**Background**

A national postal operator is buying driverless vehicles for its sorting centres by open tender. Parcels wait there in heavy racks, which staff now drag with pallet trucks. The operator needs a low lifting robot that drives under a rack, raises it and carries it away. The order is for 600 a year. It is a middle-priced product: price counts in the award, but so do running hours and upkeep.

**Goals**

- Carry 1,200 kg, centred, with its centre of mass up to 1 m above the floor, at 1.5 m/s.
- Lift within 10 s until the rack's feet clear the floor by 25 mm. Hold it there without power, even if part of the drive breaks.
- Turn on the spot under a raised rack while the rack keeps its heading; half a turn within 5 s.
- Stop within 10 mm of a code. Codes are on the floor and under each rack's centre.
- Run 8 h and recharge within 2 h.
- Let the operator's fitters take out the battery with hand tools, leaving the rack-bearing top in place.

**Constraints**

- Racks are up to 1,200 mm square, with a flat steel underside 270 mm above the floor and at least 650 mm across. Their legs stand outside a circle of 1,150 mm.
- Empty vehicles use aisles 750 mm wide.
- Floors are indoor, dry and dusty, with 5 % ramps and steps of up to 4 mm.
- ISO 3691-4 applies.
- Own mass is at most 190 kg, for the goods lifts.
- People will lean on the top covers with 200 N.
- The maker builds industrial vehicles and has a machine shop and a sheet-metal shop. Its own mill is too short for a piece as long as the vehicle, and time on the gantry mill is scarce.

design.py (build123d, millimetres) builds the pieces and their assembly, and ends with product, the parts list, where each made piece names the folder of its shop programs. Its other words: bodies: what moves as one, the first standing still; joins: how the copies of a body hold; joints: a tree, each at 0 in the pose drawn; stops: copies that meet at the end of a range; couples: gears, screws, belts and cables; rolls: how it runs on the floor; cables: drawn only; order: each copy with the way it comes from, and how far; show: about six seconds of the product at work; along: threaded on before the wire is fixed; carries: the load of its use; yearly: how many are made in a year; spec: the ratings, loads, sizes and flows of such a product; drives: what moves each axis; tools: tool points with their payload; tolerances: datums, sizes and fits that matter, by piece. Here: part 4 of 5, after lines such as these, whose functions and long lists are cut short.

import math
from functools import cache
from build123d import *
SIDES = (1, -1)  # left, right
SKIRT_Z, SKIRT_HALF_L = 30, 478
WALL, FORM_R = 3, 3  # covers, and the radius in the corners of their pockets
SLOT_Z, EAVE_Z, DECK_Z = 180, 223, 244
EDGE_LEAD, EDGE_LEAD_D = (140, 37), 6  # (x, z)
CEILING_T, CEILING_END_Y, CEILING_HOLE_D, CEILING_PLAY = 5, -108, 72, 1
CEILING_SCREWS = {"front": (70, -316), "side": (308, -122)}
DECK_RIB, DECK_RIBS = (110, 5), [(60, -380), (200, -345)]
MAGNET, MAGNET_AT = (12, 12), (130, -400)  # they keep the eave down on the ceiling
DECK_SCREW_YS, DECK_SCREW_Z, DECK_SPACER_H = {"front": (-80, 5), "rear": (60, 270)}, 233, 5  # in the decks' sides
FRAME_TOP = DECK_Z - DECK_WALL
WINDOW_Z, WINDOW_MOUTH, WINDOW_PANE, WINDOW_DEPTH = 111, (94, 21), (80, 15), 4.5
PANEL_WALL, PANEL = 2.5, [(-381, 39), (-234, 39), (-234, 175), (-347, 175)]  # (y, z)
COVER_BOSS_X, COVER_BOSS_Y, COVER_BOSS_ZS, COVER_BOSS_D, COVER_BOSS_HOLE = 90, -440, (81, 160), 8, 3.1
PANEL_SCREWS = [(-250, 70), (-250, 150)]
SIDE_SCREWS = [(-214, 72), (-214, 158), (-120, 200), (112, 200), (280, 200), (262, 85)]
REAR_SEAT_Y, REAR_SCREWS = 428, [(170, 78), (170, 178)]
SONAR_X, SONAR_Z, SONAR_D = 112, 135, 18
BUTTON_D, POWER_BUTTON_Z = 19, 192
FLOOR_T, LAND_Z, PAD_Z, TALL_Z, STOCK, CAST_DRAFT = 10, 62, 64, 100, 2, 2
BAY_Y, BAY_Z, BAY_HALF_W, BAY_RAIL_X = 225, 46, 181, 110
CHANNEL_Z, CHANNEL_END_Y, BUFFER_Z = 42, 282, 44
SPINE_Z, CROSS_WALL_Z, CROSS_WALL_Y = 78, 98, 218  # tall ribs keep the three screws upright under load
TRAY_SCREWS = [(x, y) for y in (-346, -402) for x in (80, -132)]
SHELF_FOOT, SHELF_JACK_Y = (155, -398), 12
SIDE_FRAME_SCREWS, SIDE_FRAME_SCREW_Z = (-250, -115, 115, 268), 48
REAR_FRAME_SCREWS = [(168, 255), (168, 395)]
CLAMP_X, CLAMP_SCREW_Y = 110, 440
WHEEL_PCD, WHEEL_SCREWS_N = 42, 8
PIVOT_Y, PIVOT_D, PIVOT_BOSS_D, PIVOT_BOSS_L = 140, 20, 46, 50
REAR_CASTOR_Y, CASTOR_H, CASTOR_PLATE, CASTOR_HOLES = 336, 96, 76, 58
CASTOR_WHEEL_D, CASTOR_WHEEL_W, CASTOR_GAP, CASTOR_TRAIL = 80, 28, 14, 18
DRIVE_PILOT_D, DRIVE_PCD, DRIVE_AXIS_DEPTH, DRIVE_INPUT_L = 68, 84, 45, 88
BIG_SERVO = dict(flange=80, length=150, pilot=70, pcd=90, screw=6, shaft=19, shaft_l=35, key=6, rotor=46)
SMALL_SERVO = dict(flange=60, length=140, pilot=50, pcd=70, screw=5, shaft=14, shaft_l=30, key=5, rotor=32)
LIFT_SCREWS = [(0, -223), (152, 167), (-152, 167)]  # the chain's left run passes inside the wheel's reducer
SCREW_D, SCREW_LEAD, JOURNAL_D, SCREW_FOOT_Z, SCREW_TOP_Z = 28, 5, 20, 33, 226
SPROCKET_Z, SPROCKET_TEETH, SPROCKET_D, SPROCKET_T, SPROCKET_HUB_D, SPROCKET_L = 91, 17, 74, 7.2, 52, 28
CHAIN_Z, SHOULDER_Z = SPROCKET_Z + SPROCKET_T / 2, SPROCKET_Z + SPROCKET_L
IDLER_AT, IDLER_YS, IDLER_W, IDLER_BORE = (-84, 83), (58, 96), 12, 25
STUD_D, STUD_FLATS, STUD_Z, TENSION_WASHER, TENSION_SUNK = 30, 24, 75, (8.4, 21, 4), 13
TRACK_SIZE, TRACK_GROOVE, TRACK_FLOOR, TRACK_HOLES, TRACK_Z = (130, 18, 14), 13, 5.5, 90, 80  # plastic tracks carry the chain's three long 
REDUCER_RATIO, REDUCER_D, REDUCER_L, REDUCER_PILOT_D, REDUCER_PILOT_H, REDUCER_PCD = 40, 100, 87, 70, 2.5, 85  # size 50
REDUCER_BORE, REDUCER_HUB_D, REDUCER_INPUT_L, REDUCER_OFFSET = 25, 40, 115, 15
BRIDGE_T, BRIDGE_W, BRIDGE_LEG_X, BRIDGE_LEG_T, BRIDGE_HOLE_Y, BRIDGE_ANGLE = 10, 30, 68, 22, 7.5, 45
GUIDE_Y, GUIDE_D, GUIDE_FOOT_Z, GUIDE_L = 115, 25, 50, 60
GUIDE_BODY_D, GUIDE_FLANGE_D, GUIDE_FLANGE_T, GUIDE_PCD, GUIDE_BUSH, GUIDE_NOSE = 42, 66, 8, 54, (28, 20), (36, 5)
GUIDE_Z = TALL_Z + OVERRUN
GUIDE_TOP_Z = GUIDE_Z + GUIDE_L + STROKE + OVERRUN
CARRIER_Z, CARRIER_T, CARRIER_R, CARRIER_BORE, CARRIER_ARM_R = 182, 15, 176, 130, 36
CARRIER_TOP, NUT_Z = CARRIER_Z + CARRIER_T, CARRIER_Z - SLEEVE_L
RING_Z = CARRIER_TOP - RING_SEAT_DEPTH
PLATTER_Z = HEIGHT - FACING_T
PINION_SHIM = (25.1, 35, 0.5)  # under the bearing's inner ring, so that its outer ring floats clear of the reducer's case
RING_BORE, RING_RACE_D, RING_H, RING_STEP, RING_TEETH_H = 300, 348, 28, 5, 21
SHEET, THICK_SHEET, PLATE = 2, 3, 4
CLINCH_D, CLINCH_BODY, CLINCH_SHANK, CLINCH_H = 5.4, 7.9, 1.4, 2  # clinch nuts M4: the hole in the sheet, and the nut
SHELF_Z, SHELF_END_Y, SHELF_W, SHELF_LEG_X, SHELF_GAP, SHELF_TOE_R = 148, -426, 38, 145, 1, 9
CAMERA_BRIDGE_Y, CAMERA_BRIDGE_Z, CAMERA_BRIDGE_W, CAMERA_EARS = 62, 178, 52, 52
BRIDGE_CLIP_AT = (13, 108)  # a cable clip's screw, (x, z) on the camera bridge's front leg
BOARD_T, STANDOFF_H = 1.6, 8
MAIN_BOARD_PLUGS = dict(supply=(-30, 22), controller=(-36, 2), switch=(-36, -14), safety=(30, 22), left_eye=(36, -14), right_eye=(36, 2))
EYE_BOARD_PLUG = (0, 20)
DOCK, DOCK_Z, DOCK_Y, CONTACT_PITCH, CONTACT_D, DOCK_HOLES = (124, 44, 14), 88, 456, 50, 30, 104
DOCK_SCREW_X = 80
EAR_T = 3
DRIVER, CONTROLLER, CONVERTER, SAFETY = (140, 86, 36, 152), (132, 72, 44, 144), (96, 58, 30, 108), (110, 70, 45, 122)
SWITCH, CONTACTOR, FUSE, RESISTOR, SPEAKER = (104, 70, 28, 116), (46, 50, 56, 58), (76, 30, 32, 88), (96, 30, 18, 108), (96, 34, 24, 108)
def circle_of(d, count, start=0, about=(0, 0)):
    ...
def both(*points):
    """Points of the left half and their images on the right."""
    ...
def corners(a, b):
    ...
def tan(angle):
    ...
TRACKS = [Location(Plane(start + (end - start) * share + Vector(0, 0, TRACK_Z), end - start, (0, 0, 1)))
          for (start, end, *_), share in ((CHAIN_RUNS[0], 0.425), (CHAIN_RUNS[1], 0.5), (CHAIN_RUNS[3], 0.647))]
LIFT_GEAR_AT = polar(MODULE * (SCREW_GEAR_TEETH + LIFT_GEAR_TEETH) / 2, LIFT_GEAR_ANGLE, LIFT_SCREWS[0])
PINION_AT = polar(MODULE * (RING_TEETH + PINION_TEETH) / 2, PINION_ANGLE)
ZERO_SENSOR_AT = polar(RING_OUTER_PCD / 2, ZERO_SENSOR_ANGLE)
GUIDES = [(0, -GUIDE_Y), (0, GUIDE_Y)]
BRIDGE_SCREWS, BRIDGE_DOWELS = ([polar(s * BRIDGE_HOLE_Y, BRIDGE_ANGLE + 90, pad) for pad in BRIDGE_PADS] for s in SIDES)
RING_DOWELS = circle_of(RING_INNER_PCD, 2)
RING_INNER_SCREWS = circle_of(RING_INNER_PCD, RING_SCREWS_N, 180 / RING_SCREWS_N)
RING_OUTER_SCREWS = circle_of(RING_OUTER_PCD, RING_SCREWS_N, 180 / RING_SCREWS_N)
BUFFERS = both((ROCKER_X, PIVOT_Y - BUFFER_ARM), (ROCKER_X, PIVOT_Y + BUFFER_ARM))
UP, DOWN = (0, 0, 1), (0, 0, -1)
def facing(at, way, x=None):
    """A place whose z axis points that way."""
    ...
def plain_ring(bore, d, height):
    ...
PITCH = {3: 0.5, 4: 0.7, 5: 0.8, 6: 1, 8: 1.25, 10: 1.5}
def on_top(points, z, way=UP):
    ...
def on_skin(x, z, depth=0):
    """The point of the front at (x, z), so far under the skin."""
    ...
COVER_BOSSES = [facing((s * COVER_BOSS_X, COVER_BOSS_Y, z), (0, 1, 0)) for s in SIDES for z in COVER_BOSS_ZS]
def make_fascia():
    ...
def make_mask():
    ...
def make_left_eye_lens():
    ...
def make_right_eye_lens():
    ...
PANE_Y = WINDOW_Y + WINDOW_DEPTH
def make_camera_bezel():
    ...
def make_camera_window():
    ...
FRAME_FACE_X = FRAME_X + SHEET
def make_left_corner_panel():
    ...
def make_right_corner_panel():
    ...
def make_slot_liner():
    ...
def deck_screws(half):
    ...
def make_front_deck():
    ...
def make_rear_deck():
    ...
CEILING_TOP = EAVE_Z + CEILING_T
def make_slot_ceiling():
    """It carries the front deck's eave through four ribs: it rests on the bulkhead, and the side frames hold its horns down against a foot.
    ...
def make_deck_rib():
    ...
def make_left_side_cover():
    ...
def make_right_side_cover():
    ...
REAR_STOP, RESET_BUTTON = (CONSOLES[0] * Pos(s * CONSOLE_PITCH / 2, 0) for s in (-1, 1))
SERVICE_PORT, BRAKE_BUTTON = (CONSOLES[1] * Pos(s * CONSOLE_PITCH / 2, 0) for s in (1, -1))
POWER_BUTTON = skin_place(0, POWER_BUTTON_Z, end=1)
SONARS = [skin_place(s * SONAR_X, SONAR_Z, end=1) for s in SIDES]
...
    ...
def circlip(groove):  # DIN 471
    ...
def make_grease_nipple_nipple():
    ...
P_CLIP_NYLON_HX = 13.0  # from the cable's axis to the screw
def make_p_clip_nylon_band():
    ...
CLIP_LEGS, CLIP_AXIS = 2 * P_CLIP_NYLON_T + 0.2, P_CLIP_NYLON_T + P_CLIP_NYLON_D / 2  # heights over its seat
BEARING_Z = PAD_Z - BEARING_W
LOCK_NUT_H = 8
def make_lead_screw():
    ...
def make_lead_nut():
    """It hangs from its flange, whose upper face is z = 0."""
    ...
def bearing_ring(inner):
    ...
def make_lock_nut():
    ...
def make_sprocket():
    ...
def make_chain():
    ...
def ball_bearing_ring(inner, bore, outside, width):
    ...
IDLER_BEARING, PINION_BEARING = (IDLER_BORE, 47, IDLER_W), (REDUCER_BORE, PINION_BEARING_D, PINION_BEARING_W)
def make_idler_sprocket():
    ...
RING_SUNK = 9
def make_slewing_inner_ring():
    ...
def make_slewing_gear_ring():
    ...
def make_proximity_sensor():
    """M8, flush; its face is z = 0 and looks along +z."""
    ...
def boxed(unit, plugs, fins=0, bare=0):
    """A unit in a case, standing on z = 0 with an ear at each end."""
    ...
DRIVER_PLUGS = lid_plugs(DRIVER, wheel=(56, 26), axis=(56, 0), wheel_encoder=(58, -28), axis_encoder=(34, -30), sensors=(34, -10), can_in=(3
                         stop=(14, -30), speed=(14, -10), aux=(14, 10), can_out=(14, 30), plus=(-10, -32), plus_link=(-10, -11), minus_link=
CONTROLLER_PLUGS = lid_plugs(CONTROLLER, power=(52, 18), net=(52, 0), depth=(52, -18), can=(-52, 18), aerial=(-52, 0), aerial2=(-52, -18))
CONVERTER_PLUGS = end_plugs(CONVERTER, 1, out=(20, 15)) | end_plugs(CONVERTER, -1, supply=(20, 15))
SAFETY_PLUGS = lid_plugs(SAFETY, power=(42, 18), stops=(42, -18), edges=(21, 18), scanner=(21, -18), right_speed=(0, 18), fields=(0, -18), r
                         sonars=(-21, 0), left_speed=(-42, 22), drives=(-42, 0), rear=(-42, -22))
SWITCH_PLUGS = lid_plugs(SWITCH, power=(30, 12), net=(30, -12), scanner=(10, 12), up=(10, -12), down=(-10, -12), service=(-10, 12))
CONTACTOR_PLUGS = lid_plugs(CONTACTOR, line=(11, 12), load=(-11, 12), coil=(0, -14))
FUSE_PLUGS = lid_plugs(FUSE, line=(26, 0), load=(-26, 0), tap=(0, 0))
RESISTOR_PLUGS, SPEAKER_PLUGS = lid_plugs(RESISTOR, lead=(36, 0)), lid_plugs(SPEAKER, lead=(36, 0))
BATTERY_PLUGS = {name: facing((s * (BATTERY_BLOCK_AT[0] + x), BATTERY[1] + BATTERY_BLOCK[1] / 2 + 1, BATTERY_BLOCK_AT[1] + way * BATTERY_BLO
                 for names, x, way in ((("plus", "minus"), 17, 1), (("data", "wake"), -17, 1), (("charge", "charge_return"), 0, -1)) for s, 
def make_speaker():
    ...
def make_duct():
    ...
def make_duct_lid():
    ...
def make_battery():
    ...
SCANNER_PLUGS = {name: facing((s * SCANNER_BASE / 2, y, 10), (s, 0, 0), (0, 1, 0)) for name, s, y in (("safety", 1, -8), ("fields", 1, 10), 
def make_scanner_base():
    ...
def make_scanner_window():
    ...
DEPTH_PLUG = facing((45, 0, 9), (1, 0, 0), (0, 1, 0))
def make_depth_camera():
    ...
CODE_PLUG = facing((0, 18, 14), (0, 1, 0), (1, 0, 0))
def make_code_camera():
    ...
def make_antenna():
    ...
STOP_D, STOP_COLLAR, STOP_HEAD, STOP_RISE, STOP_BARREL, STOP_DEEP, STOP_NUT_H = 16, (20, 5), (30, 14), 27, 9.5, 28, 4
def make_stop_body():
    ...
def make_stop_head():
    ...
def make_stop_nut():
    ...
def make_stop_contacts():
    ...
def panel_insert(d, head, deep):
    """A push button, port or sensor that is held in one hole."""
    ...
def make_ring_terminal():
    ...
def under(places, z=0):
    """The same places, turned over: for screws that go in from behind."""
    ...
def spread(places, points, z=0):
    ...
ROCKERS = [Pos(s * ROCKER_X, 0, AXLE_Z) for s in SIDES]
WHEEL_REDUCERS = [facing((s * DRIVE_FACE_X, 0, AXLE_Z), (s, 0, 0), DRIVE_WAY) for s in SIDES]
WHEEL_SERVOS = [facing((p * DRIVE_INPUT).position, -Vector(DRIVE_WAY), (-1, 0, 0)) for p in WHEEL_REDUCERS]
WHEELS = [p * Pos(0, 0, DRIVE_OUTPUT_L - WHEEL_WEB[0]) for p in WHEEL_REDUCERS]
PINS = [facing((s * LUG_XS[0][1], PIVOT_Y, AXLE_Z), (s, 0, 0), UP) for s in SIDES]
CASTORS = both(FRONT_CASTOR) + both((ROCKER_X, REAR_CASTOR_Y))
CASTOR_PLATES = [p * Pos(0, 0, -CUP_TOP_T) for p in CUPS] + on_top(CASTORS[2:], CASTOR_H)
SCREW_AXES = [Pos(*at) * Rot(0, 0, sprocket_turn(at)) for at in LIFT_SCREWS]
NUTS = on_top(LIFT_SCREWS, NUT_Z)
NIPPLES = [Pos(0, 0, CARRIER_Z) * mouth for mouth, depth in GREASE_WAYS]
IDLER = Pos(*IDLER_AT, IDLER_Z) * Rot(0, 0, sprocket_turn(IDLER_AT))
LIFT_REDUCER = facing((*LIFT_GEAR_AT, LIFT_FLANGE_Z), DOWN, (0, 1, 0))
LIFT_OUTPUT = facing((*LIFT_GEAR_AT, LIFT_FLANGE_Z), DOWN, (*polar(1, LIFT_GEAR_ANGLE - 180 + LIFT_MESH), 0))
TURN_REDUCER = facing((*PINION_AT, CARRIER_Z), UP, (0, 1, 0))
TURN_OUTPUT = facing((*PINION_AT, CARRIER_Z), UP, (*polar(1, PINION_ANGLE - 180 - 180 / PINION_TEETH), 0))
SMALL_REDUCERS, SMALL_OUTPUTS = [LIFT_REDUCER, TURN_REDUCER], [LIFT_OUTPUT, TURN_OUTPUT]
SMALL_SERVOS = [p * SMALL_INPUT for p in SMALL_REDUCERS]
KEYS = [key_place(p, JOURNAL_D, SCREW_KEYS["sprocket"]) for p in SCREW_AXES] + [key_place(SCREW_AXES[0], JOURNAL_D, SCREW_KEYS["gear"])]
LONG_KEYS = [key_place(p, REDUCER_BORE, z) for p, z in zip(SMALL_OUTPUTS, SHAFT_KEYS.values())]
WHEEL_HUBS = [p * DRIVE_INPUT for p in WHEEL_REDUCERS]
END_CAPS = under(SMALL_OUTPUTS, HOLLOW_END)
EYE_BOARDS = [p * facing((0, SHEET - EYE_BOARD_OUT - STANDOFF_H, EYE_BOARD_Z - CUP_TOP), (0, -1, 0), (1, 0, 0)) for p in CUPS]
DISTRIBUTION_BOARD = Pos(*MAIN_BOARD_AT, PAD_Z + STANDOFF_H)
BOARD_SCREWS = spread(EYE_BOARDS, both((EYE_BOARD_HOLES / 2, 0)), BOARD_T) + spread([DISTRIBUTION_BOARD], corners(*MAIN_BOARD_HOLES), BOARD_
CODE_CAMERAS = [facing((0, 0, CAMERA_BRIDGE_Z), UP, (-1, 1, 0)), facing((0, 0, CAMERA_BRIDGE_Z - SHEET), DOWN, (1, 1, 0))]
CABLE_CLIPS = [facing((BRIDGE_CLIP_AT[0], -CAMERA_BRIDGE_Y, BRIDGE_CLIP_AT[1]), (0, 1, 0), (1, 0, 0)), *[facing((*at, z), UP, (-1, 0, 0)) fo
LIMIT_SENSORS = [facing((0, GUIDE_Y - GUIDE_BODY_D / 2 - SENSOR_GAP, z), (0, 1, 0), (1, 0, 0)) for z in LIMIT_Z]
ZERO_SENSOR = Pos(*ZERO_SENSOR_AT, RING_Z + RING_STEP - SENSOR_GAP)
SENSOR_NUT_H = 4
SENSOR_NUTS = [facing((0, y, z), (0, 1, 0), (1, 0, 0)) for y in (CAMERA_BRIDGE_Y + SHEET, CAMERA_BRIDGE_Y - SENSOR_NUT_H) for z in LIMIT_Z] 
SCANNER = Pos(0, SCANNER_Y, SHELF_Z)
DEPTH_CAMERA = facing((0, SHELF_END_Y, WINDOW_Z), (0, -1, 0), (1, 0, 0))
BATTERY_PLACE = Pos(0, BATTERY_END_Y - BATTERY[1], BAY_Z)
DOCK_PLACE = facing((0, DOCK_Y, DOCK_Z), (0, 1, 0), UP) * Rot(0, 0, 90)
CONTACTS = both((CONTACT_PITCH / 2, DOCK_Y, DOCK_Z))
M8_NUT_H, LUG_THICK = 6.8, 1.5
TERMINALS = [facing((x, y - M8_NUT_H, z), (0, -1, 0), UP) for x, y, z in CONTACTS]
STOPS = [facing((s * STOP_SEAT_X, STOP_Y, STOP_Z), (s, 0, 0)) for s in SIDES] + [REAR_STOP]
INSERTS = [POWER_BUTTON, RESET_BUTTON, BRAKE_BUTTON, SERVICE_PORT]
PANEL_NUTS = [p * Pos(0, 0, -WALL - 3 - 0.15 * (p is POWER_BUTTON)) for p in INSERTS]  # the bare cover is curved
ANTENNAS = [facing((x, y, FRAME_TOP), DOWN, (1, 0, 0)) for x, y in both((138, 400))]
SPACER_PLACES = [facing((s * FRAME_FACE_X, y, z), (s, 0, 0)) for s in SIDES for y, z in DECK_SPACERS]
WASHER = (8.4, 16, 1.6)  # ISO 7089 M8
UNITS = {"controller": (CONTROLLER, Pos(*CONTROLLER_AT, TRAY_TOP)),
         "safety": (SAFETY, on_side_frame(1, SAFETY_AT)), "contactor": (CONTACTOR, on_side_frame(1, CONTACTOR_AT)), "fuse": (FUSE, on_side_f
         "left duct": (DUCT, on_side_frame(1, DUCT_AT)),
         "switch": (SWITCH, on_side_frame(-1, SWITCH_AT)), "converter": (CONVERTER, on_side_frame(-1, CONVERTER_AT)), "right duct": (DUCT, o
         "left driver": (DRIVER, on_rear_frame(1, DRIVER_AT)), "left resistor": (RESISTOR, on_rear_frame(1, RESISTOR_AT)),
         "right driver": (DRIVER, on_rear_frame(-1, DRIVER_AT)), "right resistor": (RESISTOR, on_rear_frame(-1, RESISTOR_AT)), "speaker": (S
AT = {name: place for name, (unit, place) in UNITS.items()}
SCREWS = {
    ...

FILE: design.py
    "Bridge screw": ("ISO4762 M8x40", on_top(BRIDGE_SCREWS, SKIRT_Z + SUNK, DOWN)),
    "Lift reducer screw": ("ISO10642 M8x20", spread([LIFT_REDUCER], REDUCER_HOLES, BRIDGE_T)),
    "Platter reducer screw": ("ISO4762 M8x20", on_top(PINION_HOLES, CARRIER_TOP - HEAD_SUNK[8])),
    "Ring screw": ("ISO4762 M8x30", on_top(RING_INNER_SCREWS, RING_Z + RING_H - RING_SUNK)),
    "Platter screw": ("ISO4762 M8x20", on_top(RING_OUTER_SCREWS, PLATTER_Z - PLATTER_SUNK)),
    "Rim screw": ("ISO4762 M3x8", on_top(RIM_HOLES, PLATTER_Z + RIM_FOOT, DOWN)),
    "Tray screw": ("ISO7380 M5x12", on_top(TRAY_SCREWS, TRAY_TOP)),
    "Camera bridge screw": ("ISO7380 M5x12", on_top(CAMERA_SCREWS, TRAY_TOP)),
    "Side frame screw": ("ISO7380 M5x12", [facing((s * FRAME_FACE_X, y, SIDE_FRAME_SCREW_Z), (s, 0, 0)) for s in SIDES for y in SIDE_FRAME_SCREWS]),
    "Rear frame screw": ("ISO4762 M6x16", on_top(both(*REAR_FRAME_SCREWS), BAY_Z + SHEET)),
    "Bay screw": ("ISO4762 M6x16", on_top(both((CLAMP_X, CLAMP_SCREW_Y)), BAY_Z + THICK_SHEET)),
    "Battery screw": ("ISO4762 M6x12", [facing((s * CLAMP_X, BATTERY_END_Y + THICK_SHEET, BAY_Z + CLAMP_HOLE_Z), (0, 1, 0)) for s in SIDES]),
    "Dock screw": ("ISO4762 M6x12", [facing((s * DOCK_SCREW_X, BATTERY_END_Y + THICK_SHEET, DOCK_Z), (0, 1, 0)) for s in SIDES]),
    "Insulator screw": ("ISO4762 M4x16", spread([DOCK_PLACE], both((DOCK_HOLES / 2, 0)), DOCK[2] - DOCK_SUNK)),
    "Unit screw": ("ISO7380 M4x8", [p for unit, place in UNITS.values() for p in spread([place], ears(unit, (0, 0)), EAR_T)]),
    "Code camera screw": ("ISO7380 M4x8", spread(CODE_CAMERAS, both((CAMERA_EARS / 2, 0)), EAR_T)),
    "Scanner screw": ("ISO7380 M4x10", on_top(SCANNER_HOLES, SHELF_Z - PLATE, DOWN)),
    "Depth camera screw": ("ISO7380 M4x10", [facing((x, SHELF_END_Y + PLATE, z), (0, 1, 0)) for x, z in DEPTH_CAMERA_HOLES]),
    "Levelling screw": ("ISO4026 M5x6", on_top(SHELF_JACKS, PAD_Z + 6)),
    "Shelf screw": ("ISO4762 M5x16", on_top(both(SHELF_FOOT), SHELF_FOOT_Z + PLATE)),
    "Board screw": ("ISO7380 M3x6", BOARD_SCREWS),
    "Fascia screw": ("TAPPING 3.9x16", spread(COVER_BOSSES, [(0, 0)], PLATE)),
    "Bracket screw": ("ISO7380 M5x12", on_top(BRACKET_SCREWS, PAD_Z + PLATE)),
    "Corner panel screw": ("ISO7380 M4x8", [facing((s * (FRAME_FACE_X + PANEL_WALL), y, z), (s, 0, 0)) for s in SIDES for y, z in PANEL_SCREWS]),
    "Side cover screw": ("ISO7380 M4x8", [facing((s * (FRAME_FACE_X + WALL), y, z), (s, 0, 0)) for s in SIDES for y, z in SIDE_SCREWS]),
    "Rear cover screw": ("ISO7380 M4x8", [facing((x, REAR_SEAT_Y + WALL, z), (0, 1, 0)) for x, z in both(*REAR_SCREWS)]),
    "Ceiling screw": ("ISO7380 M4x12", on_top(both(CEILING_SCREWS["front"]), CEILING_TOP)),
    "Horn screw": ("ISO7380 M4x10", on_top(both(CEILING_SCREWS["side"]), CEILING_TOP)),
    "Deck screw": ("ISO7380 M4x10", deck_screws("front") + deck_screws("rear")),
}


def behind(name, depth, frames):
    """(frame, place) of the nuts that lie so far under the heads of these screws; each frame takes an equal share."""
    places = under(SCREWS[name][1], -depth)
    return [(frames[k * len(frames) // len(places)], place) for k, place in enumerate(places)]


SIDE_FRAMES, REAR_FRAMES = ([f"{hand} {part} frame-1" for hand in ("Left", "Right")] for part in ("side", "rear"))
UNIT_FRAMES = ["Front frame-1", *4 * SIDE_FRAMES[:1], *3 * SIDE_FRAMES[1:], *2 * REAR_FRAMES[:1], *3 * REAR_FRAMES[1:]]
CLINCH_NUTS = [*behind("Unit screw", EAR_T + SHEET, UNIT_FRAMES), *behind("Code camera screw", EAR_T + SHEET, ["Camera bridge-1"]),
               behind("Clip screw", CLIP_LEGS + SHEET, ["Camera bridge-1"])[0],
               *behind("Ceiling screw", CEILING_T + WALL + SHEET, ["Front frame-1"]), *behind("Horn screw", CEILING_T + SHEET, SIDE_FRAMES),
               *behind("Insulator screw", DOCK[2] - DOCK_SUNK + THICK_SHEET, ["Dock bracket-1"]),
               *behind("Corner panel screw", PANEL_WALL + SHEET, SIDE_FRAMES), *behind("Side cover screw", WALL + SHEET, SIDE_FRAMES),
               *behind("Rear cover screw", WALL + SHEET, REAR_FRAMES)]


@cache
def standard_screw(code):
    kind, size = code.split()
    shape = {"ISO4762": cap_screw, "ISO7380": button_screw, "ISO10642": sunk_screw, "ISO4026": set_screw, "TAPPING": tapping_screw}[kind]
    return shape(*map(float, size.lstrip("M").split("x")))


def screws(name):
    code, places = SCREWS[name]
    return at_each(places, standard_screw(code))


def at_each(places, piece):
    return [place * piece for place in places]


if __name__ == "__main__":
    assembly = Compound(children=[
        make_chassis(),  # Chassis-1
        *at_each(ROCKERS, make_rocker()),  # Rocker
        *at_each([p * facing((s * PIVOT_BOSS_L / 2, PIVOT_Y, 0), (s, 0, 0)) for p in ROCKERS for s in SIDES], make_flanged_bush()),  # Rocker bush
        *at_each(PINS, make_rocker_pin()),  # Rocker pin
        *at_each(spread(PINS, [(0, 0)], -PIN_GRIP - 1.25), circlip(CLIP_GROOVE_D)),  # Circlip
        *at_each(on_top(BUFFERS, BUFFER_Z), make_rubber_stop()),  # Rubber stop
        *at_each(WHEEL_REDUCERS, make_wheel_reducer()),  # Wheel reducer
        *at_each(WHEEL_REDUCERS, make_wheel_reducer_output()),  # Wheel reducer output
        *at_each(WHEEL_HUBS, reducer_input(BIG_SERVO, DRIVE_INPUT_L - DRIVE_CORE_D / 2 - 1)),  # Wheel reducer input
        *at_each(WHEEL_SERVOS, servo_case(BIG_SERVO)),  # Wheel servo stator
        *at_each(WHEEL_HUBS, servo_rotor(BIG_SERVO)),  # Wheel servo rotor
        *at_each(WHEELS, make_wheel_centre()),  # Wheel centre
        *at_each(WHEELS, make_tyre()),  # Tyre
        *at_each(CASTOR_PLATES, make_castor_plate()),  # Castor plate
        *at_each([Pos(x, y, CASTOR_H) for x, y in CASTORS], make_castor_fork()),  # Castor fork
        *at_each([facing((x, y + CASTOR_TRAIL, CASTOR_WHEEL_D / 2), (1, 0, 0)) for x, y in CASTORS], make_castor_wheels()),  # Castor wheels
        *at_each(on_top(LIFT_SCREWS, BEARING_Z), bearing_ring(False)),  # Screw bearing outer ring
        *at_each(on_top(LIFT_SCREWS, BEARING_Z), bearing_ring(True)),  # Screw bearing inner ring
        *at_each(on_top(LIFT_SCREWS, PAD_Z), make_bearing_retainer()),  # Bearing retainer
        *at_each(SCREW_AXES, make_lead_screw()),  # Lead screw
        *at_each(NUTS, make_lead_nut()),  # Lead nut
        *at_each(NUTS, make_nut_sleeve()),  # Nut sleeve
        *at_each(spread(SCREW_AXES, [(0, 0)], SPROCKET_Z), make_sprocket()),  # Sprocket
        *at_each(KEYS, parallel_key(JOURNAL_D)),  # Key
        *at_each(LONG_KEYS, parallel_key(REDUCER_BORE)),  # Long key
        SCREW_AXES[0] * Pos(0, 0, PAD_Z) * make_screw_gear(),  # Screw gear-1
        *at_each(on_top(LIFT_SCREWS[1:], PAD_Z), make_sprocket_spacer()),  # Sprocket spacer
        *at_each(on_top(LIFT_SCREWS, BEARING_Z - LOCK_NUT_H), make_lock_nut()),  # Lock nut
        Pos(0, 0, CHAIN_Z) * make_chain(),  # Chain-1
        *at_each(TRACKS, make_chain_track()),  # Chain track
        Pos(*IDLER_AT, STUD_Z) * make_idler_stud(),  # Idler stud-1
        IDLER * ball_bearing_ring(True, *IDLER_BEARING),  # Idler hub-1
        IDLER * make_idler_sprocket(),  # Idler sprocket-1
        Pos(*IDLER_AT, STUD_Z + STUD_GROOVE_Z + 0.05) * circlip(STUD_GROOVE_D),  # Idler circlip-1
        facing((*IDLER_AT, SKIRT_Z + TENSION_SUNK), DOWN) * plain_ring(*TENSION_WASHER),  # Tension washer-1
        Pos(*LIFT_GEAR_AT, PAD_Z) * Rot(0, 0, BRIDGE_ANGLE) * make_lift_motor_bridge(),  # Lift motor bridge-1
        *at_each(on_top(BRIDGE_DOWELS, PAD_Z - 10) + on_top(RING_DOWELS, RING_Z - 10), dowel(6, 20)),  # Dowel
        *at_each(SMALL_REDUCERS, make_small_reducer()),  # Axis reducer
        *at_each(SMALL_OUTPUTS, make_small_reducer_output()),  # Axis reducer output
        *at_each(SMALL_SERVOS, reducer_input(SMALL_SERVO, REDUCER_INPUT_L - REDUCER_CORE_D / 2 - 1)),  # Axis reducer input
        *at_each(SMALL_SERVOS, servo_case(SMALL_SERVO)),  # Axis servo stator
        *at_each(SMALL_SERVOS, servo_rotor(SMALL_SERVO)),  # Axis servo rotor
        LIFT_OUTPUT * make_lift_gear_shaft(),  # Lift gear shaft-1
        LIFT_OUTPUT * Pos(0, 0, REDUCER_PILOT_H) * make_lift_gear(),  # Lift gear-1
        TURN_OUTPUT * make_platter_pinion(),  # Platter pinion-1
        TURN_REDUCER * Pos(0, 0, PINION_BEARING_Z) * ball_bearing_ring(False, *PINION_BEARING),  # Pinion bearing outer ring-1
        TURN_REDUCER * Pos(0, 0, PINION_BEARING_Z) * ball_bearing_ring(True, *PINION_BEARING),  # Pinion bearing inner ring-1
        TURN_REDUCER * Pos(0, 0, REDUCER_PILOT_H) * plain_ring(*PINION_SHIM),  # Pinion shim-1
        *at_each(END_CAPS, make_end_cap()),  # End cap
        *at_each(on_top(GUIDES, GUIDE_TOP_Z), make_stop_cap()),  # Stop cap
        Pos(*PINION_AT, CARRIER_TOP) * make_pinion_guard(),  # Pinion guard-1
        *at_each(on_top(GUIDES, GUIDE_FOOT_Z), make_guide_post()),  # Guide post
        *at_each(on_top(GUIDES, SKIRT_Z + SUNK, DOWN), plain_ring(*WASHER)),  # Post washer
        *at_each(on_top(GUIDES, GUIDE_Z), make_guide_sleeve()),  # Guide sleeve
        *at_each([Pos(x, y, GUIDE_Z + z) for x, y in GUIDES for z in (1, GUIDE_L - GUIDE_BUSH[1] - 1)], make_guide_bush()),  # Guide bush
        Pos(0, 0, CARRIER_Z) * make_carrier(),  # Carrier-1
        *at_each(NIPPLES, make_grease_nipple_nipple()),  # Grease nipple
        *at_each(on_top(LIFT_SCREWS, CARRIER_TOP - COVER_SUNK), make_screw_cover()),  # Screw cover
        Pos(0, 0, RING_Z) * make_slewing_inner_ring(),  # Slewing ring inner ring-1
        Pos(0, 0, RING_Z) * make_slewing_gear_ring(),  # Slewing ring gear ring-1
        Pos(0, 0, PLATTER_Z) * make_platter(),  # Platter-1
        *at_each([Pos(0, 0, PLATTER_Z) * Rot(0, 0, 90 * k) for k in range(4)], make_platter_facing()),  # Platter facing
        Pos(0, 0, PLATTER_Z) * make_centre_rim(),  # Centre rim-1
        Pos(0, 0, PLATTER_Z + RIM_PANE_Z) * make_centre_window(),  # Centre window-1
        make_camera_bridge(),  # Camera bridge-1
        *at_each(CODE_CAMERAS, make_code_camera()),  # Code camera
        *at_each(spread(CABLE_CLIPS, [(-P_CLIP_NYLON_HX, 0)], 0), make_p_clip_nylon_band()),  # Cable clip
        *at_each(LIMIT_SENSORS + [ZERO_SENSOR], make_proximity_sensor()),  # Proximity sensor
        *at_each(SENSOR_NUTS, hex_nut(13, SENSOR_NUT_H, 8)),  # Sensor nut
        make_front_frame(),  # Front frame-1
        make_sensor_shelf(),  # Sensor shelf-1
        make_left_side_frame(),  # Left side frame-1
        make_right_side_frame(),  # Right side frame-1
        make_left_rear_frame(),  # Left rear frame-1
        make_right_rear_frame(),  # Right rear frame-1
        *at_each(CUPS, make_eye_bracket()),  # Eye bracket
        *at_each(spread(BOARD_SCREWS, [(0, 0)], -BOARD_T - STANDOFF_H), plain_ring(3, STANDOFF_D, STANDOFF_H)),  # Standoff
        *at_each([place for frame, place in CLINCH_NUTS], clinch_nut(CLINCH_H)),  # Clinch nut
        *at_each(SPACER_PLACES, clinch_nut(DECK_SPACER_H)),  # Deck spacer
        *at_each(EYE_BOARDS, make_eye_board()),  # Eye light board
        DISTRIBUTION_BOARD * make_distribution_board(),  # Distribution board-1
        SCANNER * make_scanner_base(),  # Laser scanner-1
        SCANNER * make_scanner_window(),  # Laser scanner window-1
        DEPTH_CAMERA * make_depth_camera(),  # Depth camera-1
        AT["controller"] * boxed(CONTROLLER, CONTROLLER_PLUGS),  # Navigation controller-1
        AT["safety"] * boxed(SAFETY, SAFETY_PLUGS),  # Safety controller-1
        AT["contactor"] * boxed(CONTACTOR, CONTACTOR_PLUGS),  # Main contactor-1
        AT["fuse"] * boxed(FUSE, FUSE_PLUGS),  # Main fuse-1
        AT["switch"] * boxed(SWITCH, SWITCH_PLUGS),  # Network switch-1
        AT["converter"] * boxed(CONVERTER, CONVERTER_PLUGS, 8),  # Converter-1
        *at_each([AT["left driver"], AT["right driver"]], boxed(DRIVER, DRIVER_PLUGS, 13, 28)),  # Servo driver
        *at_each([AT["left resistor"], AT["right resistor"]], boxed(RESISTOR, RESISTOR_PLUGS, 4)),  # Dump resistor
        AT["speaker"] * make_speaker(),  # Speaker-1
        *at_each([AT["left duct"], AT["right duct"]], make_duct()),  # Cable duct
        *at_each([AT["left duct"], AT["right duct"]], make_duct_lid()),  # Duct lid
        *at_each(ANTENNAS, make_antenna()),  # Antenna
        BATTERY_PLACE * make_battery(),  # Battery-1
        *at_each([Pos(s * CLAMP_X, BATTERY_END_Y, BAY_Z) for s in SIDES], make_battery_clamp()),  # Battery clamp
        make_dock_bracket(),  # Dock bracket-1
        DOCK_PLACE * make_dock_insulator(),  # Dock insulator-1
        *at_each([facing((x, y + DOCK[2], z), (0, 1, 0)) for x, y, z in CONTACTS], make_charging_contact()),  # Charging contact
        *at_each(spread(TERMINALS, [(0, 0)], -M8_NUT_H) + spread(TERMINALS, [(0, 0)], LUG_THICK), hex_nut(13, M8_NUT_H, 8)),  # Contact nut
        *at_each(TERMINALS, make_ring_terminal()),  # Ring terminal
        make_fascia(),  # Fascia-1
        make_mask(),  # Mask-1
        make_left_eye_lens(),  # Left eye lens-1
        make_right_eye_lens(),  # Right eye lens-1
        make_camera_bezel(),  # Camera bezel-1
        facing((0, PANE_Y, WINDOW_Z), (0, 1, 0), (1, 0, 0)) * make_camera_window(),  # Camera window-1
        make_left_corner_panel(),  # Left corner panel-1
        make_right_corner_panel(),  # Right corner panel-1
        *at_each(on_top(both((COVER_BOSS_X, COVER_BOSS_Y)), PAD_Z), make_cover_bracket()),  # Cover bracket
        *at_each(STOPS, make_stop_body()),  # Emergency stop button
        *at_each(STOPS, make_stop_head()),  # Emergency stop button head
        *at_each([p * Pos(0, 0, 2 - t) for p, t in zip(STOPS, (PANEL_WALL, PANEL_WALL, WALL))], make_stop_nut()),  # Stop button nut
        *at_each(STOPS, make_stop_contacts()),  # Stop button contacts
        *at_each(INSERTS[:3], panel_insert(BUTTON_D, 22, 24)),  # Push button

        SERVICE_PORT * panel_insert(BUTTON_D, 23, 22),  # Service port-1
        *at_each(PANEL_NUTS, hex_nut(22, 3, BUTTON_D)),  # Panel nut
        *at_each(SONARS, panel_insert(SONAR_D, 22, 20)),  # Ultrasonic sensor
        *at_each(spread(SONARS, [(0, 0)], -WALL - 3.1), plain_ring(SONAR_D, 22, 3)),  # Ultrasonic sensor nut
        *at_each([Location(), Rot(0, 0, 180)], make_contact_edge()),  # Contact edge
        make_slot_liner(),  # Slot liner-1
        make_left_side_cover(),  # Left side cover-1
        make_right_side_cover(),  # Right side cover-1
        make_rear_cover(),  # Rear cover-1
        make_front_deck(),  # Front deck-1
        Pos(0, 0, EAVE_Z) * make_slot_ceiling(),  # Slot ceiling-1
        *at_each([facing((x - DECK_RIB[1] / 2, y, (CEILING_TOP + FRAME_TOP) / 2), (1, 0, 0), (0, 1, 0)) for x, y in both(*DECK_RIBS)], make_deck_rib()),  # Deck rib
        *at_each(on_top(both(MAGNET_AT), FRAME_TOP, DOWN), lathe_piece(tube(*MAGNET, 0.2))),  # Magnet
        make_rear_deck(),  # Rear deck-1
        *screws("Castor screw"),  # Castor screw
        *screws("Pin set screw"),  # Pin set screw
        *screws("Hub set screw"),  # Hub set screw
        *screws("Reducer screw"),  # Reducer screw
        *screws("Wheel screw"),  # Wheel screw
        *screws("Wheel servo screw"),  # Wheel servo screw
        *screws("Small servo screw"),  # Small servo screw
        *screws("Retainer screw"),  # Retainer screw
        *screws("Nut screw"),  # Nut screw
        *screws("Sleeve screw"),  # Sleeve screw
        *screws("Guide screw"),  # Guide screw
        *screws("Post screw"),  # Post screw
        *screws("Cap screw"),  # Cap screw
        *screws("Stop cap screw"),  # Stop cap screw
        *screws("Guard screw"),  # Guard screw
        *screws("Tension screw"),  # Tension screw
        *screws("Track screw"),  # Track screw
        *screws("Clip screw"),  # Clip screw
        *screws("Bridge screw"),  # Bridge screw
        *screws("Lift reducer screw"),  # Lift reducer screw
        *screws("Platter reducer screw"),  # Platter reducer screw
        *screws("Ring screw"),  # Ring screw
        *screws("Platter screw"),  # Platter screw
        *screws("Rim screw"),  # Rim screw
        *screws("Tray screw"),  # Tray screw
        *screws("Camera bridge screw"),  # Camera bridge screw
        *screws("Side frame screw"),  # Side frame screw
        *screws("Rear frame screw"),  # Rear frame screw
        *screws("Bay screw"),  # Bay screw
        *screws("Battery screw"),  # Battery screw
        *screws("Dock screw"),  # Dock screw
        *screws("Insulator screw"),  # Insulator screw
        *screws("Unit screw"),  # Unit screw
        *screws("Code camera screw"),  # Code camera screw
        *screws("Scanner screw"),  # Scanner screw
        *screws("Depth camera screw"),  # Depth camera screw
        *screws("Levelling screw"),  # Levelling screw
        *screws("Shelf screw"),  # Shelf screw
        *screws("Board screw"),  # Board screw
        *screws("Fascia screw"),  # Fascia screw
        *screws("Bracket screw"),  # Bracket screw
        *screws("Corner panel screw"),  # Corner panel screw
        *screws("Side cover screw"),  # Side cover screw
        *screws("Rear cover screw"),  # Rear cover screw
        *screws("Ceiling screw"),  # Ceiling screw
        *screws("Horn screw"),  # Horn screw
        *screws("Deck screw"),  # Deck screw
    ])


# ================================================================ cables
BEND = 3.2  # bend radius, in diameters
RED, BLACK, ORANGE, GREEN, GREY, YELLOW, BLUE, VIOLET = (f"{colour} rubber" for colour in ("red", "black", "orange", "green", "grey", "yellow", "blue", "#6b3fa0"))


def port(place, out=PLUG_H, aside=0, body="chassis"):
    """Where a cable leaves a plug, and which way."""
    return body, (place * Pos(aside, 0, out)).position, place.z_axis.direction


def unit_port(unit, name, aside=0):
    plugs = {"controller": CONTROLLER_PLUGS, "safety": SAFETY_PLUGS, "contactor": CONTACTOR_PLUGS, "fuse": FUSE_PLUGS, "switch": SWITCH_PLUGS, "converter": CONVERTER_PLUGS,
             "left driver": DRIVER_PLUGS, "right driver": DRIVER_PLUGS, "left resistor": RESISTOR_PLUGS, "right resistor": RESISTOR_PLUGS, "speaker": SPEAKER_PLUGS}[unit]
    return port(AT[unit] * plugs[name], aside=aside)


def battery_port(name):
    return port(BATTERY_PLACE * BATTERY_PLUGS[name])


def board_port(name):
    return port(DISTRIBUTION_BOARD * Pos(*MAIN_BOARD_PLUGS[name]), BOARD_T + 2)


def servo_port(body, k):
    place, size = {"left rocker": (WHEEL_SERVOS[0], BIG_SERVO), "right rocker": (WHEEL_SERVOS[1], BIG_SERVO),
                   "chassis": (SMALL_SERVOS[0], SMALL_SERVO), "carrier": (SMALL_SERVOS[1], SMALL_SERVO)}[body]
    return port(place * servo_plugs(size)[k][0], body=body)


def tail(place, deep, body="chassis"):
    """The rear end of a button or sensor."""
    return port(place * Rot(180, 0, 0), deep, body=body)


def edge_port(end):
    lead = on_skin(*EDGE_LEAD)
    return port(facing((lead.X, -end * lead.Y, lead.Z), (0, -end, 0)), 0)


def cable(d, finish, start, end, leads, *turns, loop=None):
    """Straight out of both plugs, then from turn to turn. From a moving body it crosses to the chassis in one wide, free bend:
    loop is the number of that turn, and how far before and after it the cable is tied."""
    (body, a, out), (_, b, back) = start, end
    points = [a, a + out * leads[0], *map(Vector, turns), b + back * leads[1], b]
    through = [(body, a, out)]
    for k, (before, turn, after) in enumerate(zip(points, points[1:], points[2:])):
        u, v = (turn - before).normalized(), (after - turn).normalized()
        free = loop and k == loop[0]
        cut = loop[1] if free else BEND * d * tan(u.get_angle(v) / 2)
        for p, way, on in ((turn - u * cut, u, body), (turn + v * cut, v, "chassis" if free else body)):
            if (p - through[-1][1]).length > 2 and (p - b).length > 2:
                through.append((on, p, way))
        body = "chassis" if free else body
    through.append(("chassis", b, -back))
    return {"d": d, "finish": finish, "through": [[on, [round(c, 2) for c in p], [round(c, 4) for c in way]] for on, p, way in through]}


EYE_PORTS = [tail(p * Pos(*EYE_BOARD_PLUG), 2) for p in EYE_BOARDS]
TERMINAL_PORTS = [port(p * facing((26, 0, 3.5), (1, 0, 0)), 0) for p in TERMINALS]
ANTENNA_PORTS = [port(p * facing((0, 22, 4), (0, 1, 0)), 0) for p in ANTENNAS]


def camera_way(aside):
    """The code cameras' two leads lie side by side: from the bridge's clip down under the chain, then forward through the two clips on the chassis."""
    x, y = CLIP_SCREWS[0][0] + P_CLIP_NYLON_HX - aside, CLIP_AXIS - CAMERA_BRIDGE_Y + aside
    low, (rib, land) = SPINE_Z - 2, (z + CLIP_AXIS for z in (TRACK_Z, PAD_Z))
    return [(0, y, BRIDGE_CLIP_AT[1] + 22), (0, y, low), (-50, y, low), (-80, y, rib - 3), (x, y, rib), (x, -137, rib), (x, -176, rib - 4), (x, -208, land), (x, -254 + aside, land)]


# Rails
#   48 V, 40 Ah battery with its own isolator and cut-out: 100 A fuse, contactor and both drivers, all in single cores of 16 mm2 with a plug to each pole;
#       the bus carries 60 A in a loaded start, and 100 A for under a second. 27 A charging from the dock contacts (10 mm2), dead until docked.
#       A loaded stop from 1.5 m/s puts 1.4 kW and 1.1 kJ on the bus: at 58 V the two dump resistors take 1.7 kW (15 A each), with the battery full or cut off
#   24 V, 5 A from the converter (10 A tap fuse): the distribution board fuses it for the computer (1.2 A), the safety controller with scanner, ultrasonic sensors, contactor and brakes (2.3 A),
#       the network switch, which feeds both code cameras over their Ethernet leads (0.4 A), and the eyes (0.1 A); 5 V, 0.6 A over USB from the computer to the depth camera
# Left driver: left wheel (25 A, 65 A peak, 4 mm2) and lift (16 A at most, 1.5 mm2), their brakes and encoders, both limit sensors, a dump resistor
# Right driver: right wheel and platter (16 A, 23 A peak, 1.5 mm2), their brakes and encoders, the zero sensor, a dump resistor, the brake release button, the voice unit
# Safety controller, in two channels: it reads both wheels' speed, and picks the scanner's field by it (a short, narrow one lets the robot creep between a rack's legs).
#       The robot spins to go back, and reverses only to dock, with both ultrasonic sensors clear and under 0.08 m/s: it then stops in 9 of the contact edge's 12.
#       The lift moves only at rest, with the scanner's field clear, and with a spoken warning. The drivers start and slow the robot at 0.5 m/s2.
#       At any stop the motors brake first, at 1 m/s2; at rest, or after 1.7 s, it takes their torque off and lets the holding brakes fall.
#       After a sensor's stop it starts again by itself, 2 s after the field is clear; the three stop buttons and two contact edges then also drop the contactor, until the reset button is pressed
# Computer: drivers, battery and voice unit by CAN; scanner, code cameras and service port by Ethernet; two antennas; the eyes' switch on the distribution board. There is no fan.
# The loops to the carrier are level at half stroke and 15 longer than they ever span; those to the rockers lie behind the pivots, with 5 to spare.
# The looms that cross the robot lie over the battery, clear of the chain, and are tied to the rear frames; the others are tied about every 100, and on each side of the loops.
CABLES = [
    # Power
    cable(8, RED, battery_port("plus"), unit_port("fuse", "line"), (24, 22), (204, 352, 232), (226, 234, 213)),  # battery to fuse
    cable(8, RED, unit_port("fuse", "load"), unit_port("contactor", "line"), (48, 27)),  # fuse to contactor
    cable(8, RED, unit_port("contactor", "load"), unit_port("left driver", "plus"), (25, 33), (227, 285, 198)),  # contactor to drivers
    cable(8, RED, unit_port("left driver", "plus_link"), unit_port("right driver", "plus_link"), (27, 25), (231, 367, 221), (-233, 359, 221)),  # plus between the drivers
    cable(8, BLACK, unit_port("left driver", "minus_link"), unit_port("right driver", "minus_link"), (26, 52), (250, 398, 205), (-254, 400, 214)),  # return between the drivers
    cable(8, BLACK, unit_port("right driver", "minus"), battery_port("minus"), (35, 24), (-250, 365, 234)),  # return
    cable(7, RED, TERMINAL_PORTS[0], battery_port("charge"), (21, 21)),  # charging
    cable(7, BLACK, TERMINAL_PORTS[1], battery_port("charge_return"), (21, 21)),  # charging return
    cable(6, BLACK, unit_port("left resistor", "lead"), unit_port("left driver", "dump"), (11, 18), (226, 285, 115)),  # left dump resistor
    cable(6, BLACK, unit_port("right resistor", "lead"), unit_port("right driver", "dump"), (11, 15), (-220, 282, 105), (-231, 286, 162)),  # right dump resistor
    cable(3, RED, unit_port("fuse", "tap"), unit_port("converter", "supply", 2), (6, 10), (234, 207, 212), (200, 240, 208), (-200, 240, 208), (-260, 273, 153)),  # tap to converter
    cable(3, BLACK, unit_port("converter", "supply", -2), unit_port("left driver", "minus"), (13, 26),  # converter's return
          (-251, 260, 166), (-200, 235, 208), (200, 235, 208), (244, 218, 166)),
    cable(6, BLACK, unit_port("converter", "out"), board_port("supply"), (10, 13), (-314, 94, 186), (-314, -118, 186), (-145, -337, 168), (15, -352, 113)),  # 24 V
    cable(5, GREY, board_port("controller"), unit_port("controller", "power"), (48, 27)),  # computer, light signal
    cable(4, GREY, board_port("safety"), unit_port("safety", "power"), (7, 9), (160, -332, 116), (229, -272, 144)),  # safety controller
    cable(4, GREY, board_port("switch"), unit_port("switch", "power"), (42, 7), (-111, -368, 140), (-237, -249, 110)),  # network switch
    cable(3, GREY, board_port("left_eye"), EYE_PORTS[0], (7, 9), (142, -376, 103)),  # left eye
    cable(3, GREY, board_port("right_eye"), EYE_PORTS[1], (9, 8), (3, -369, 125)),  # right eye
    # Motors with their brakes, and encoders
    cable(12, ORANGE, servo_port("left rocker", 0), unit_port("left driver", "wheel"), (10, 52), (209, -1, 153), (228, 103, 150), loop=(3, 52)),  # left wheel
    cable(6, GREEN, servo_port("left rocker", 1), unit_port("left driver", "wheel_encoder"), (11, 36), (219, 24, 162), (227, 229, 169), loop=(3, 36)),  # its encoder
    cable(12, ORANGE, servo_port("right rocker", 0), unit_port("right driver", "wheel"), (8, 52), (-236, 53, 175), (-246, 136, 183), loop=(3, 52)),  # right wheel
    cable(6, GREEN, servo_port("right rocker", 1), unit_port("right driver", "wheel_encoder"), (3, 36), (-206, 26, 139), (-236, 217, 127), loop=(3, 36)),  # its encoder
    cable(8, ORANGE, servo_port("chassis", 0), unit_port("left driver", "axis"), (8, 19), (239, 225, 156)),  # lift
    cable(6, GREEN, servo_port("chassis", 1), unit_port("left driver", "axis_encoder"), (7, 18), (198, 154, 169), (227, 257, 210)),  # its encoder
    cable(8, ORANGE, servo_port("carrier", 0), unit_port("right driver", "axis"), (28, 22), (-262, 104, 142), (-239, 201, 171), loop=(1, 100)),  # platter
    cable(6, GREEN, servo_port("carrier", 1), unit_port("right driver", "axis_encoder"), (21, 14), (-257, 94, 144), (-249, 203, 162), loop=(1, 100)),  # its encoder
    # Stop circuit
    cable(4, YELLOW, tail(STOPS[0], STOP_DEEP), unit_port("safety", "stops", 2.5), (10, 9), (249, -227, 107)),  # left button
    cable(4, YELLOW, tail(STOPS[1], STOP_DEEP), unit_port("safety", "stops", -2.5), (4, 13), (-133, -339, 125), (172, -337, 119), (250, -246, 126)),  # right button
    cable(4, YELLOW, tail(STOPS[2], STOP_DEEP), unit_port("safety", "rear", 2.5), (7, 12),  # rear button
          (271, 262, 224), (296, 160, 206), (314, 105, 196), (314, -125, 196), (254, -135, 166), (249, -128, 127)),
    cable(3, YELLOW, tail(RESET_BUTTON, 24), unit_port("safety", "rear", -2.5), (6, 18), (275, 259, 217), (314, 114, 206), (314, -96, 206), (248, -134, 180)),  # reset button
    cable(3, YELLOW, edge_port(-1), unit_port("safety", "edges"), (9, 19), (151, -447, 62), (179, -388, 125), (249, -269, 130)),  # front contact edge
    cable(3, YELLOW, edge_port(1), unit_port("safety", "rear_edge"), (8, 14),  # rear contact edge
          (181, 432, 65), (268, 374, 131), (296, 255, 137), (311, 118, 143), (314, 91, 186), (314, -96, 186), (262, -119, 168)),
    cable(5, YELLOW, port(SCANNER * SCANNER_PLUGS["safety"]), unit_port("safety", "scanner"), (11, 17), (244, -242, 122)),  # scanner's supply and safety outputs
    cable(4, YELLOW, port(SCANNER * SCANNER_PLUGS["fields"]), unit_port("safety", "fields"), (18, 14), (243, -256, 133)),  # choice of the scanner's field
    cable(4, YELLOW, unit_port("safety", "coil"), unit_port("contactor", "coil"), (28, 13),  # contactor's coil
          (295, -118, 179), (294, -95, 206), (294, 105, 206), (268, 165, 211), (243, 219, 182)),
    cable(5, YELLOW, unit_port("safety", "drives"), unit_port("left driver", "stop"), (17, 7),  # safe stop, safe torque off, 24 V for logic and brakes
          (251, -105, 155), (284, -109, 203), (304, -99, 206), (304, 90, 206), (261, 243, 218), (229, 293, 208)),
    cable(4, YELLOW, unit_port("safety", "left_speed"), unit_port("left driver", "speed"), (12, 6),  # left wheel's safe speed
          (253, -115, 163), (294, -101, 186), (294, 87, 186), (272, 188, 221), (239, 280, 196)),
    cable(4, YELLOW, unit_port("safety", "right_speed"), unit_port("right driver", "speed"), (9, 51),  # right wheel's safe speed
          (251, -149, 147), (294, -98, 196), (294, 131, 196), (242, 190, 207), (205, 229, 208), (-200, 229, 208), (-264, 244, 156)),
    # Data and sensors
    cable(5, VIOLET, unit_port("controller", "can"), unit_port("right driver", "can_in"), (14, 9), (-191, -299, 171), (-304, -121, 196), (-304, 43, 196), (-258, 231, 181)),  # CAN
    cable(5, VIOLET, unit_port("right driver", "can_out"), unit_port("left driver", "can_in"), (21, 14),  # CAN, safe stop, safe torque off, 24 V
          (-210, 246, 210), (200, 246, 210), (223, 273, 174)),
    cable(4, VIOLET, unit_port("left driver", "can_out"), battery_port("data"), (13, 14), (222, 386, 179), (142, 414, 207)),  # CAN to the battery's board
    cable(4, VIOLET, unit_port("right driver", "aux", -2), unit_port("speaker", "lead"), (11, 10), (-221, 300, 159)),  # voice unit
    cable(5, BLUE, unit_port("controller", "net"), unit_port("switch", "net"), (17, 11), (-150, -338, 155), (-224, -267, 141)),  # Ethernet
    cable(5, BLUE, port(SCANNER * SCANNER_PLUGS["net"]), unit_port("switch", "scanner"), (35, 13), (-239, -253, 120)),  # scanner
    cable(5, BLUE, port(CODE_CAMERAS[0] * CODE_PLUG), unit_port("switch", "up"), (15, 13), (-29, -43, 172), (-12, -51, 148), *camera_way(2.5), (-249, -256, 104)),  # upper code camera
    cable(5, BLUE, port(CODE_CAMERAS[1] * CODE_PLUG), unit_port("switch", "down"), (20, 26), (40, -55, 130), *camera_way(-2.5), (-241, -267, 87)),  # lower code camera
    cable(5, BLUE, tail(SERVICE_PORT, 22), unit_port("switch", "service"), (9, 25), (-270, 218, 200), (-304, 115, 186), (-304, -102, 186), (-277, -130, 143)),  # service port
    cable(4, BLACK, port(DEPTH_CAMERA * DEPTH_PLUG), unit_port("controller", "depth"), (21, 17), (68, -417, 129)),  # depth camera
    cable(3, BLACK, ANTENNA_PORTS[0], unit_port("controller", "aerial2"), (6, 10),  # left antenna
          (71, 339, 228), (-61, 274, 213), (-202, 198, 219), (-304, 79, 206), (-304, -124, 206), (-200, -298, 163)),
    cable(3, BLACK, ANTENNA_PORTS[1], unit_port("controller", "aerial"), (6, 9),  # right antenna
          (-195, 286, 224), (-314, 96, 196), (-314, -109, 196), (-244, -248, 175), (-167, -336, 162)),
    cable(3, GREY, tail(LIMIT_SENSORS[0], 46), unit_port("left driver", "sensors", 2), (11, 12), (15, 38, 110), (129, 186, 139), (231, 273, 167)),  # lift down
    cable(3, GREY, tail(LIMIT_SENSORS[1], 46), unit_port("left driver", "sensors", -2), (13, 16), (32, 44, 156), (124, 193, 172), (224, 263, 185)),  # lift up
    cable(3, GREY, tail(ZERO_SENSOR, 46, "carrier"), unit_port("right driver", "sensors"), (9, 6), (-128, 100, 135), (-260, 88, 151), (-252, 207, 167), loop=(2, 100)),  # platter's zero
    cable(3, GREY, tail(SONARS[0], 20), unit_port("safety", "sonars", 2), (17, 21),  # left ultrasonic sensor
          (154, 439, 126), (204, 424, 128), (283, 308, 154), (278, 217, 133), (291, 107, 156), (304, 93, 186), (304, -132, 186), (251, -145, 168)),
    cable(3, GREY, tail(SONARS[1], 20), unit_port("safety", "sonars", -2), (21, 24),  # right ultrasonic sensor
          (-81, 443, 151), (-12, 451, 165), (98, 445, 154), (186, 430, 140), (260, 372, 158), (304, 260, 218), (305, 138, 213), (304, 98, 196), (304, -114, 196), (270, -156, 147)),
    cable(3, GREY, tail(BRAKE_BUTTON, 24), unit_port("right driver", "aux", 2), (4, 17), (-218, 348, 173)),  # brake release
    cable(3, GREY, tail(POWER_BUTTON, 24), battery_port("wake"), (9, 13), (-23, 425, 199)),  # power button
]


# ================================================================ the product
def of(name, *numbers):
    return [f"{name}-{n}" for n in numbers]


def first(name, count):
    return of(name, *range(1, count + 1))


def share(name, part=0, parts=1):
    """All screws of that name, or one of several equal shares of them."""
    each = len(SCREWS[name][1]) // parts
    return of(name, *range(part * each + 1, (part + 1) * each + 1))


def made(name, material, finish, **more):
    return {name: {"folder": name.lower().replace(" ", "_"), "material": material, "finish": finish, **more}}


def bought(name, what, material=None, finish=None, grams=None, threads=None, **more):
    given = {"material": material, "finish": finish, "grams": grams, "threads": threads}
    return {name: {"bought": what, **{k: v for k, v in given.items() if v}, **more}}


def thread(d, a, b, male=False, pitch=None):
    return {"male": male, "d": d, "pitch": pitch or PITCH[d], "from": list(a), "to": list(b)}


def threads(d, points, z0, z1, on=Location()):
    return [thread(d, (on * Pos(x, y, z0)).position, (on * Pos(x, y, z1)).position) for x, y in points]


def axial(d, z0, z1, male, pitch=1):
    return [thread(d, (0, 0, z0), (0, 0, z1), male, pitch)]


SILVER, DARK, FRAME, ZINC = "#9a9ca0 paint", "#4b4c50 paint", "#3a3d42 paint", "zinc steel"
WHEEL_SERVO = "servo motor 48 V 1000 W, 3.2 N m, 3000 rpm, 80 mm flange, with 17-bit safety encoder and 24 V brake 4 N m"
AXIS_SERVO = "servo motor 48 V 600 W, 1.91 N m, 3000 rpm, 60 mm flange, with absolute encoder and 24 V brake 2 N m"
WHEEL_REDUCER = "right-angle planetary reducer 16:1, size 96, sealed flange output on taper roller bearings, 130 N m"
AXIS_REDUCER = "hollow-shaft hypoid reducer 40:1, size 50, bore 25, 130 N m"
WHEEL = "polyurethane drive wheel 160 x 50 on an iron centre, 650 kg"
CASTOR = "twin-wheel swivel castor 80 mm, two polyurethane treads of 28, 96 high, 500 kg"
LEAD_SCREW = "trapezoidal lead screw Tr28 x 5, rolled, thread 107 long, end machined, with its flanged bronze nut"
BEARING = "double-row angular contact ball bearing 3204-2RS, 20 x 47 x 20.6"
PINION_BEARING_UNIT = "deep-groove ball bearing 6205-2RS, 25 x 52 x 15"
IDLER_UNIT = "idler sprocket 08B-1, 17 teeth, on a sealed ball bearing, bore 25"
SLEWING_RING = "sealed four-point ball slewing ring bearing 300 x 405 x 33, 160 outer teeth of module 2.5, grease port in the inner ring's seat"
SCANNER_UNIT = "safety laser scanner 24 V 5 W, 270 degrees, switched fields, Ethernet"
STOP = "emergency stop button 16 mm, 30 mm head, twist release, 2 NC"

PIECES = {
    **made("Chassis", "aluminium A356", "aluminium"),
    **made("Rocker", "ductile iron", "#2f4f7f paint"),
    **made("Rocker pin", "alloy steel 42CrMo4", "blackened steel"), **made("Bearing retainer", "steel C45", "blackened steel"),
    **made("Sprocket spacer", "steel C45", "blackened steel"), **made("Nut sleeve", "steel C45", "blackened steel"),
    **made("Guide sleeve", "steel C45", "blackened steel"), **made("Guide post", "hardened shaft steel", "bright steel"),
    **made("End cap", "steel C45", "blackened steel"), **made("Stop cap", "steel C45", "blackened steel"),
    **made("Pinion guard", "aluminium 6061-T6", "aluminium"), **made("Idler stud", "steel C45", "blackened steel"),
    **made("Lift gear shaft", "steel C45", "blackened steel"), **made("Lift motor bridge", "aluminium 6061-T6", "aluminium"),
    **{k: v for name in ("Screw gear", "Lift gear", "Platter pinion") for k, v in made(name, "case-hardening steel 16MnCr5", "grey steel").items()},
    **made("Carrier", "structural steel S355", "blackened steel", threads=[thread(8, (*ZERO_SENSOR_AT, 0), (*ZERO_SENSOR_AT, CARRIER_T), pitch=1)]),
    **made("Platter", "aluminium 6061-T6", "#232325 paint"),
    **made("Platter facing", "rubber NBR", "#1c1c1d rubber"), **made("Centre rim", "aluminium 6061-T6", "aluminium"),
    **made("Centre window", "PC", "clear"), **made("Camera window", "PC", "clear"),
    **{k: v for name in ("Front frame", "Sensor shelf", "Left side frame", "Right side frame", "Left rear frame", "Right rear frame", "Camera bridge")
       for k, v in made(name, "steel DC01", FRAME).items()},
    **{k: v for name in ("Eye bracket", "Cover bracket", "Battery clamp", "Dock bracket") for k, v in made(name, "steel DC01", ZINC).items()},
    **made("Dock insulator", "acetal (POM)", "black plastic"), **made("Charging contact", "copper", "nickel", threads=axial(8, -CONTACT_STEM, CONTACT_THREAD - CONTACT_STEM, True, 1.25)),
    **made("Eye light board", "FR4", "white plastic"), **made("Distribution board", "FR4", "green plastic"),
    **{k: v for name in ("Fascia", "Left side cover", "Right side cover", "Rear cover") for k, v in made(name, "ABS", SILVER).items()},
    **made("Front deck", "ABS", "#6c6d70 paint"), **made("Rear deck", "ABS", "#6c6d70 paint"), **made("Slot liner", "ABS", DARK),
    **made("Slot ceiling", "structural steel S355", "#101011 paint"), **made("Deck rib", "ABS", "black plastic"),
    **made("Mask", "ABS", "#101011 plastic"), **made("Camera bezel", "PA12", "#101011 plastic"),
    **made("Left eye lens", "PC", "#9ffcff plastic"), **made("Right eye lens", "PC", "#9ffcff plastic"),
    **made("Left corner panel", "ABS", "#c4c5c7 plastic"), **made("Right corner panel", "ABS", "#c4c5c7 plastic"),
    **made("Chain track", "HDPE", "black plastic"), **made("Screw cover", "aluminium 6063-T6", "aluminium"),
    **bought("Wheel servo stator", WHEEL_SERVO, "aluminium", "#1d1e20 paint", 2800), **bought("Wheel servo rotor", WHEEL_SERVO, "steel", "bright steel", 900),
    **bought("Axis servo stator", AXIS_SERVO, "aluminium", "#1d1e20 paint", 1600), **bought("Axis servo rotor", AXIS_SERVO, "steel", "bright steel", 450),
    **bought("Wheel reducer", WHEEL_REDUCER, "steel", "#b4b7bc paint", 3400, threads(8, circle_of(DRIVE_PCD, 6, 30), 0, -18) + threads(6, circle_of(BIG_SERVO["pcd"], 4, 45), 0, 16, DRIVE_INPUT)),
    **bought("Wheel reducer output", WHEEL_REDUCER, "steel", "bright steel", 1300, threads(6, circle_of(WHEEL_PCD, WHEEL_SCREWS_N), DRIVE_OUTPUT_L, DRIVE_OUTPUT_L - 16)),
    **bought("Wheel reducer input", WHEEL_REDUCER, "steel", "bright steel", 280, threads(5, [(0, 0)], 6.4, 0, hub_screw(BIG_SERVO))),
    **bought("Axis reducer", AXIS_REDUCER, "aluminium and steel", "#b4b7bc paint", 3000,
             threads(8, REDUCER_HOLES, 0, -REDUCER_THREAD) + threads(5, circle_of(SMALL_SERVO["pcd"], 4, 45), 0, 16, SMALL_INPUT)),
    **bought("Axis reducer output", AXIS_REDUCER, "steel", "bright steel", 1150),
    **bought("Axis reducer input", AXIS_REDUCER, "steel", "bright steel", 220, threads(5, [(0, 0)], 6.4, 0, hub_screw(SMALL_SERVO))),
    **bought("Wheel centre", WHEEL, "cast iron", "grey steel", 1950), **bought("Tyre", WHEEL, "polyurethane", "#c8641e plastic", 280),
    **bought("Castor plate", CASTOR, "steel", ZINC, 370, threads(8, corners(CASTOR_HOLES, CASTOR_HOLES), 0, -CASTOR_PLATE_T)),
    **bought("Castor fork", CASTOR, "steel", ZINC, 400), **bought("Castor wheels", CASTOR, "polyurethane on steel", "#c8641e plastic", 1150),
    **bought("Rocker bush", "flanged composite bush 20 x 23 x 21.5, flange 30", "mild steel strip with sintered bronze and PTFE lining", "tin-plated steel", 20),
    **bought("Guide bush", "wrapped composite bush 25 x 28 x 20", "mild steel strip with sintered bronze and PTFE lining", "tin-plated steel", 19),
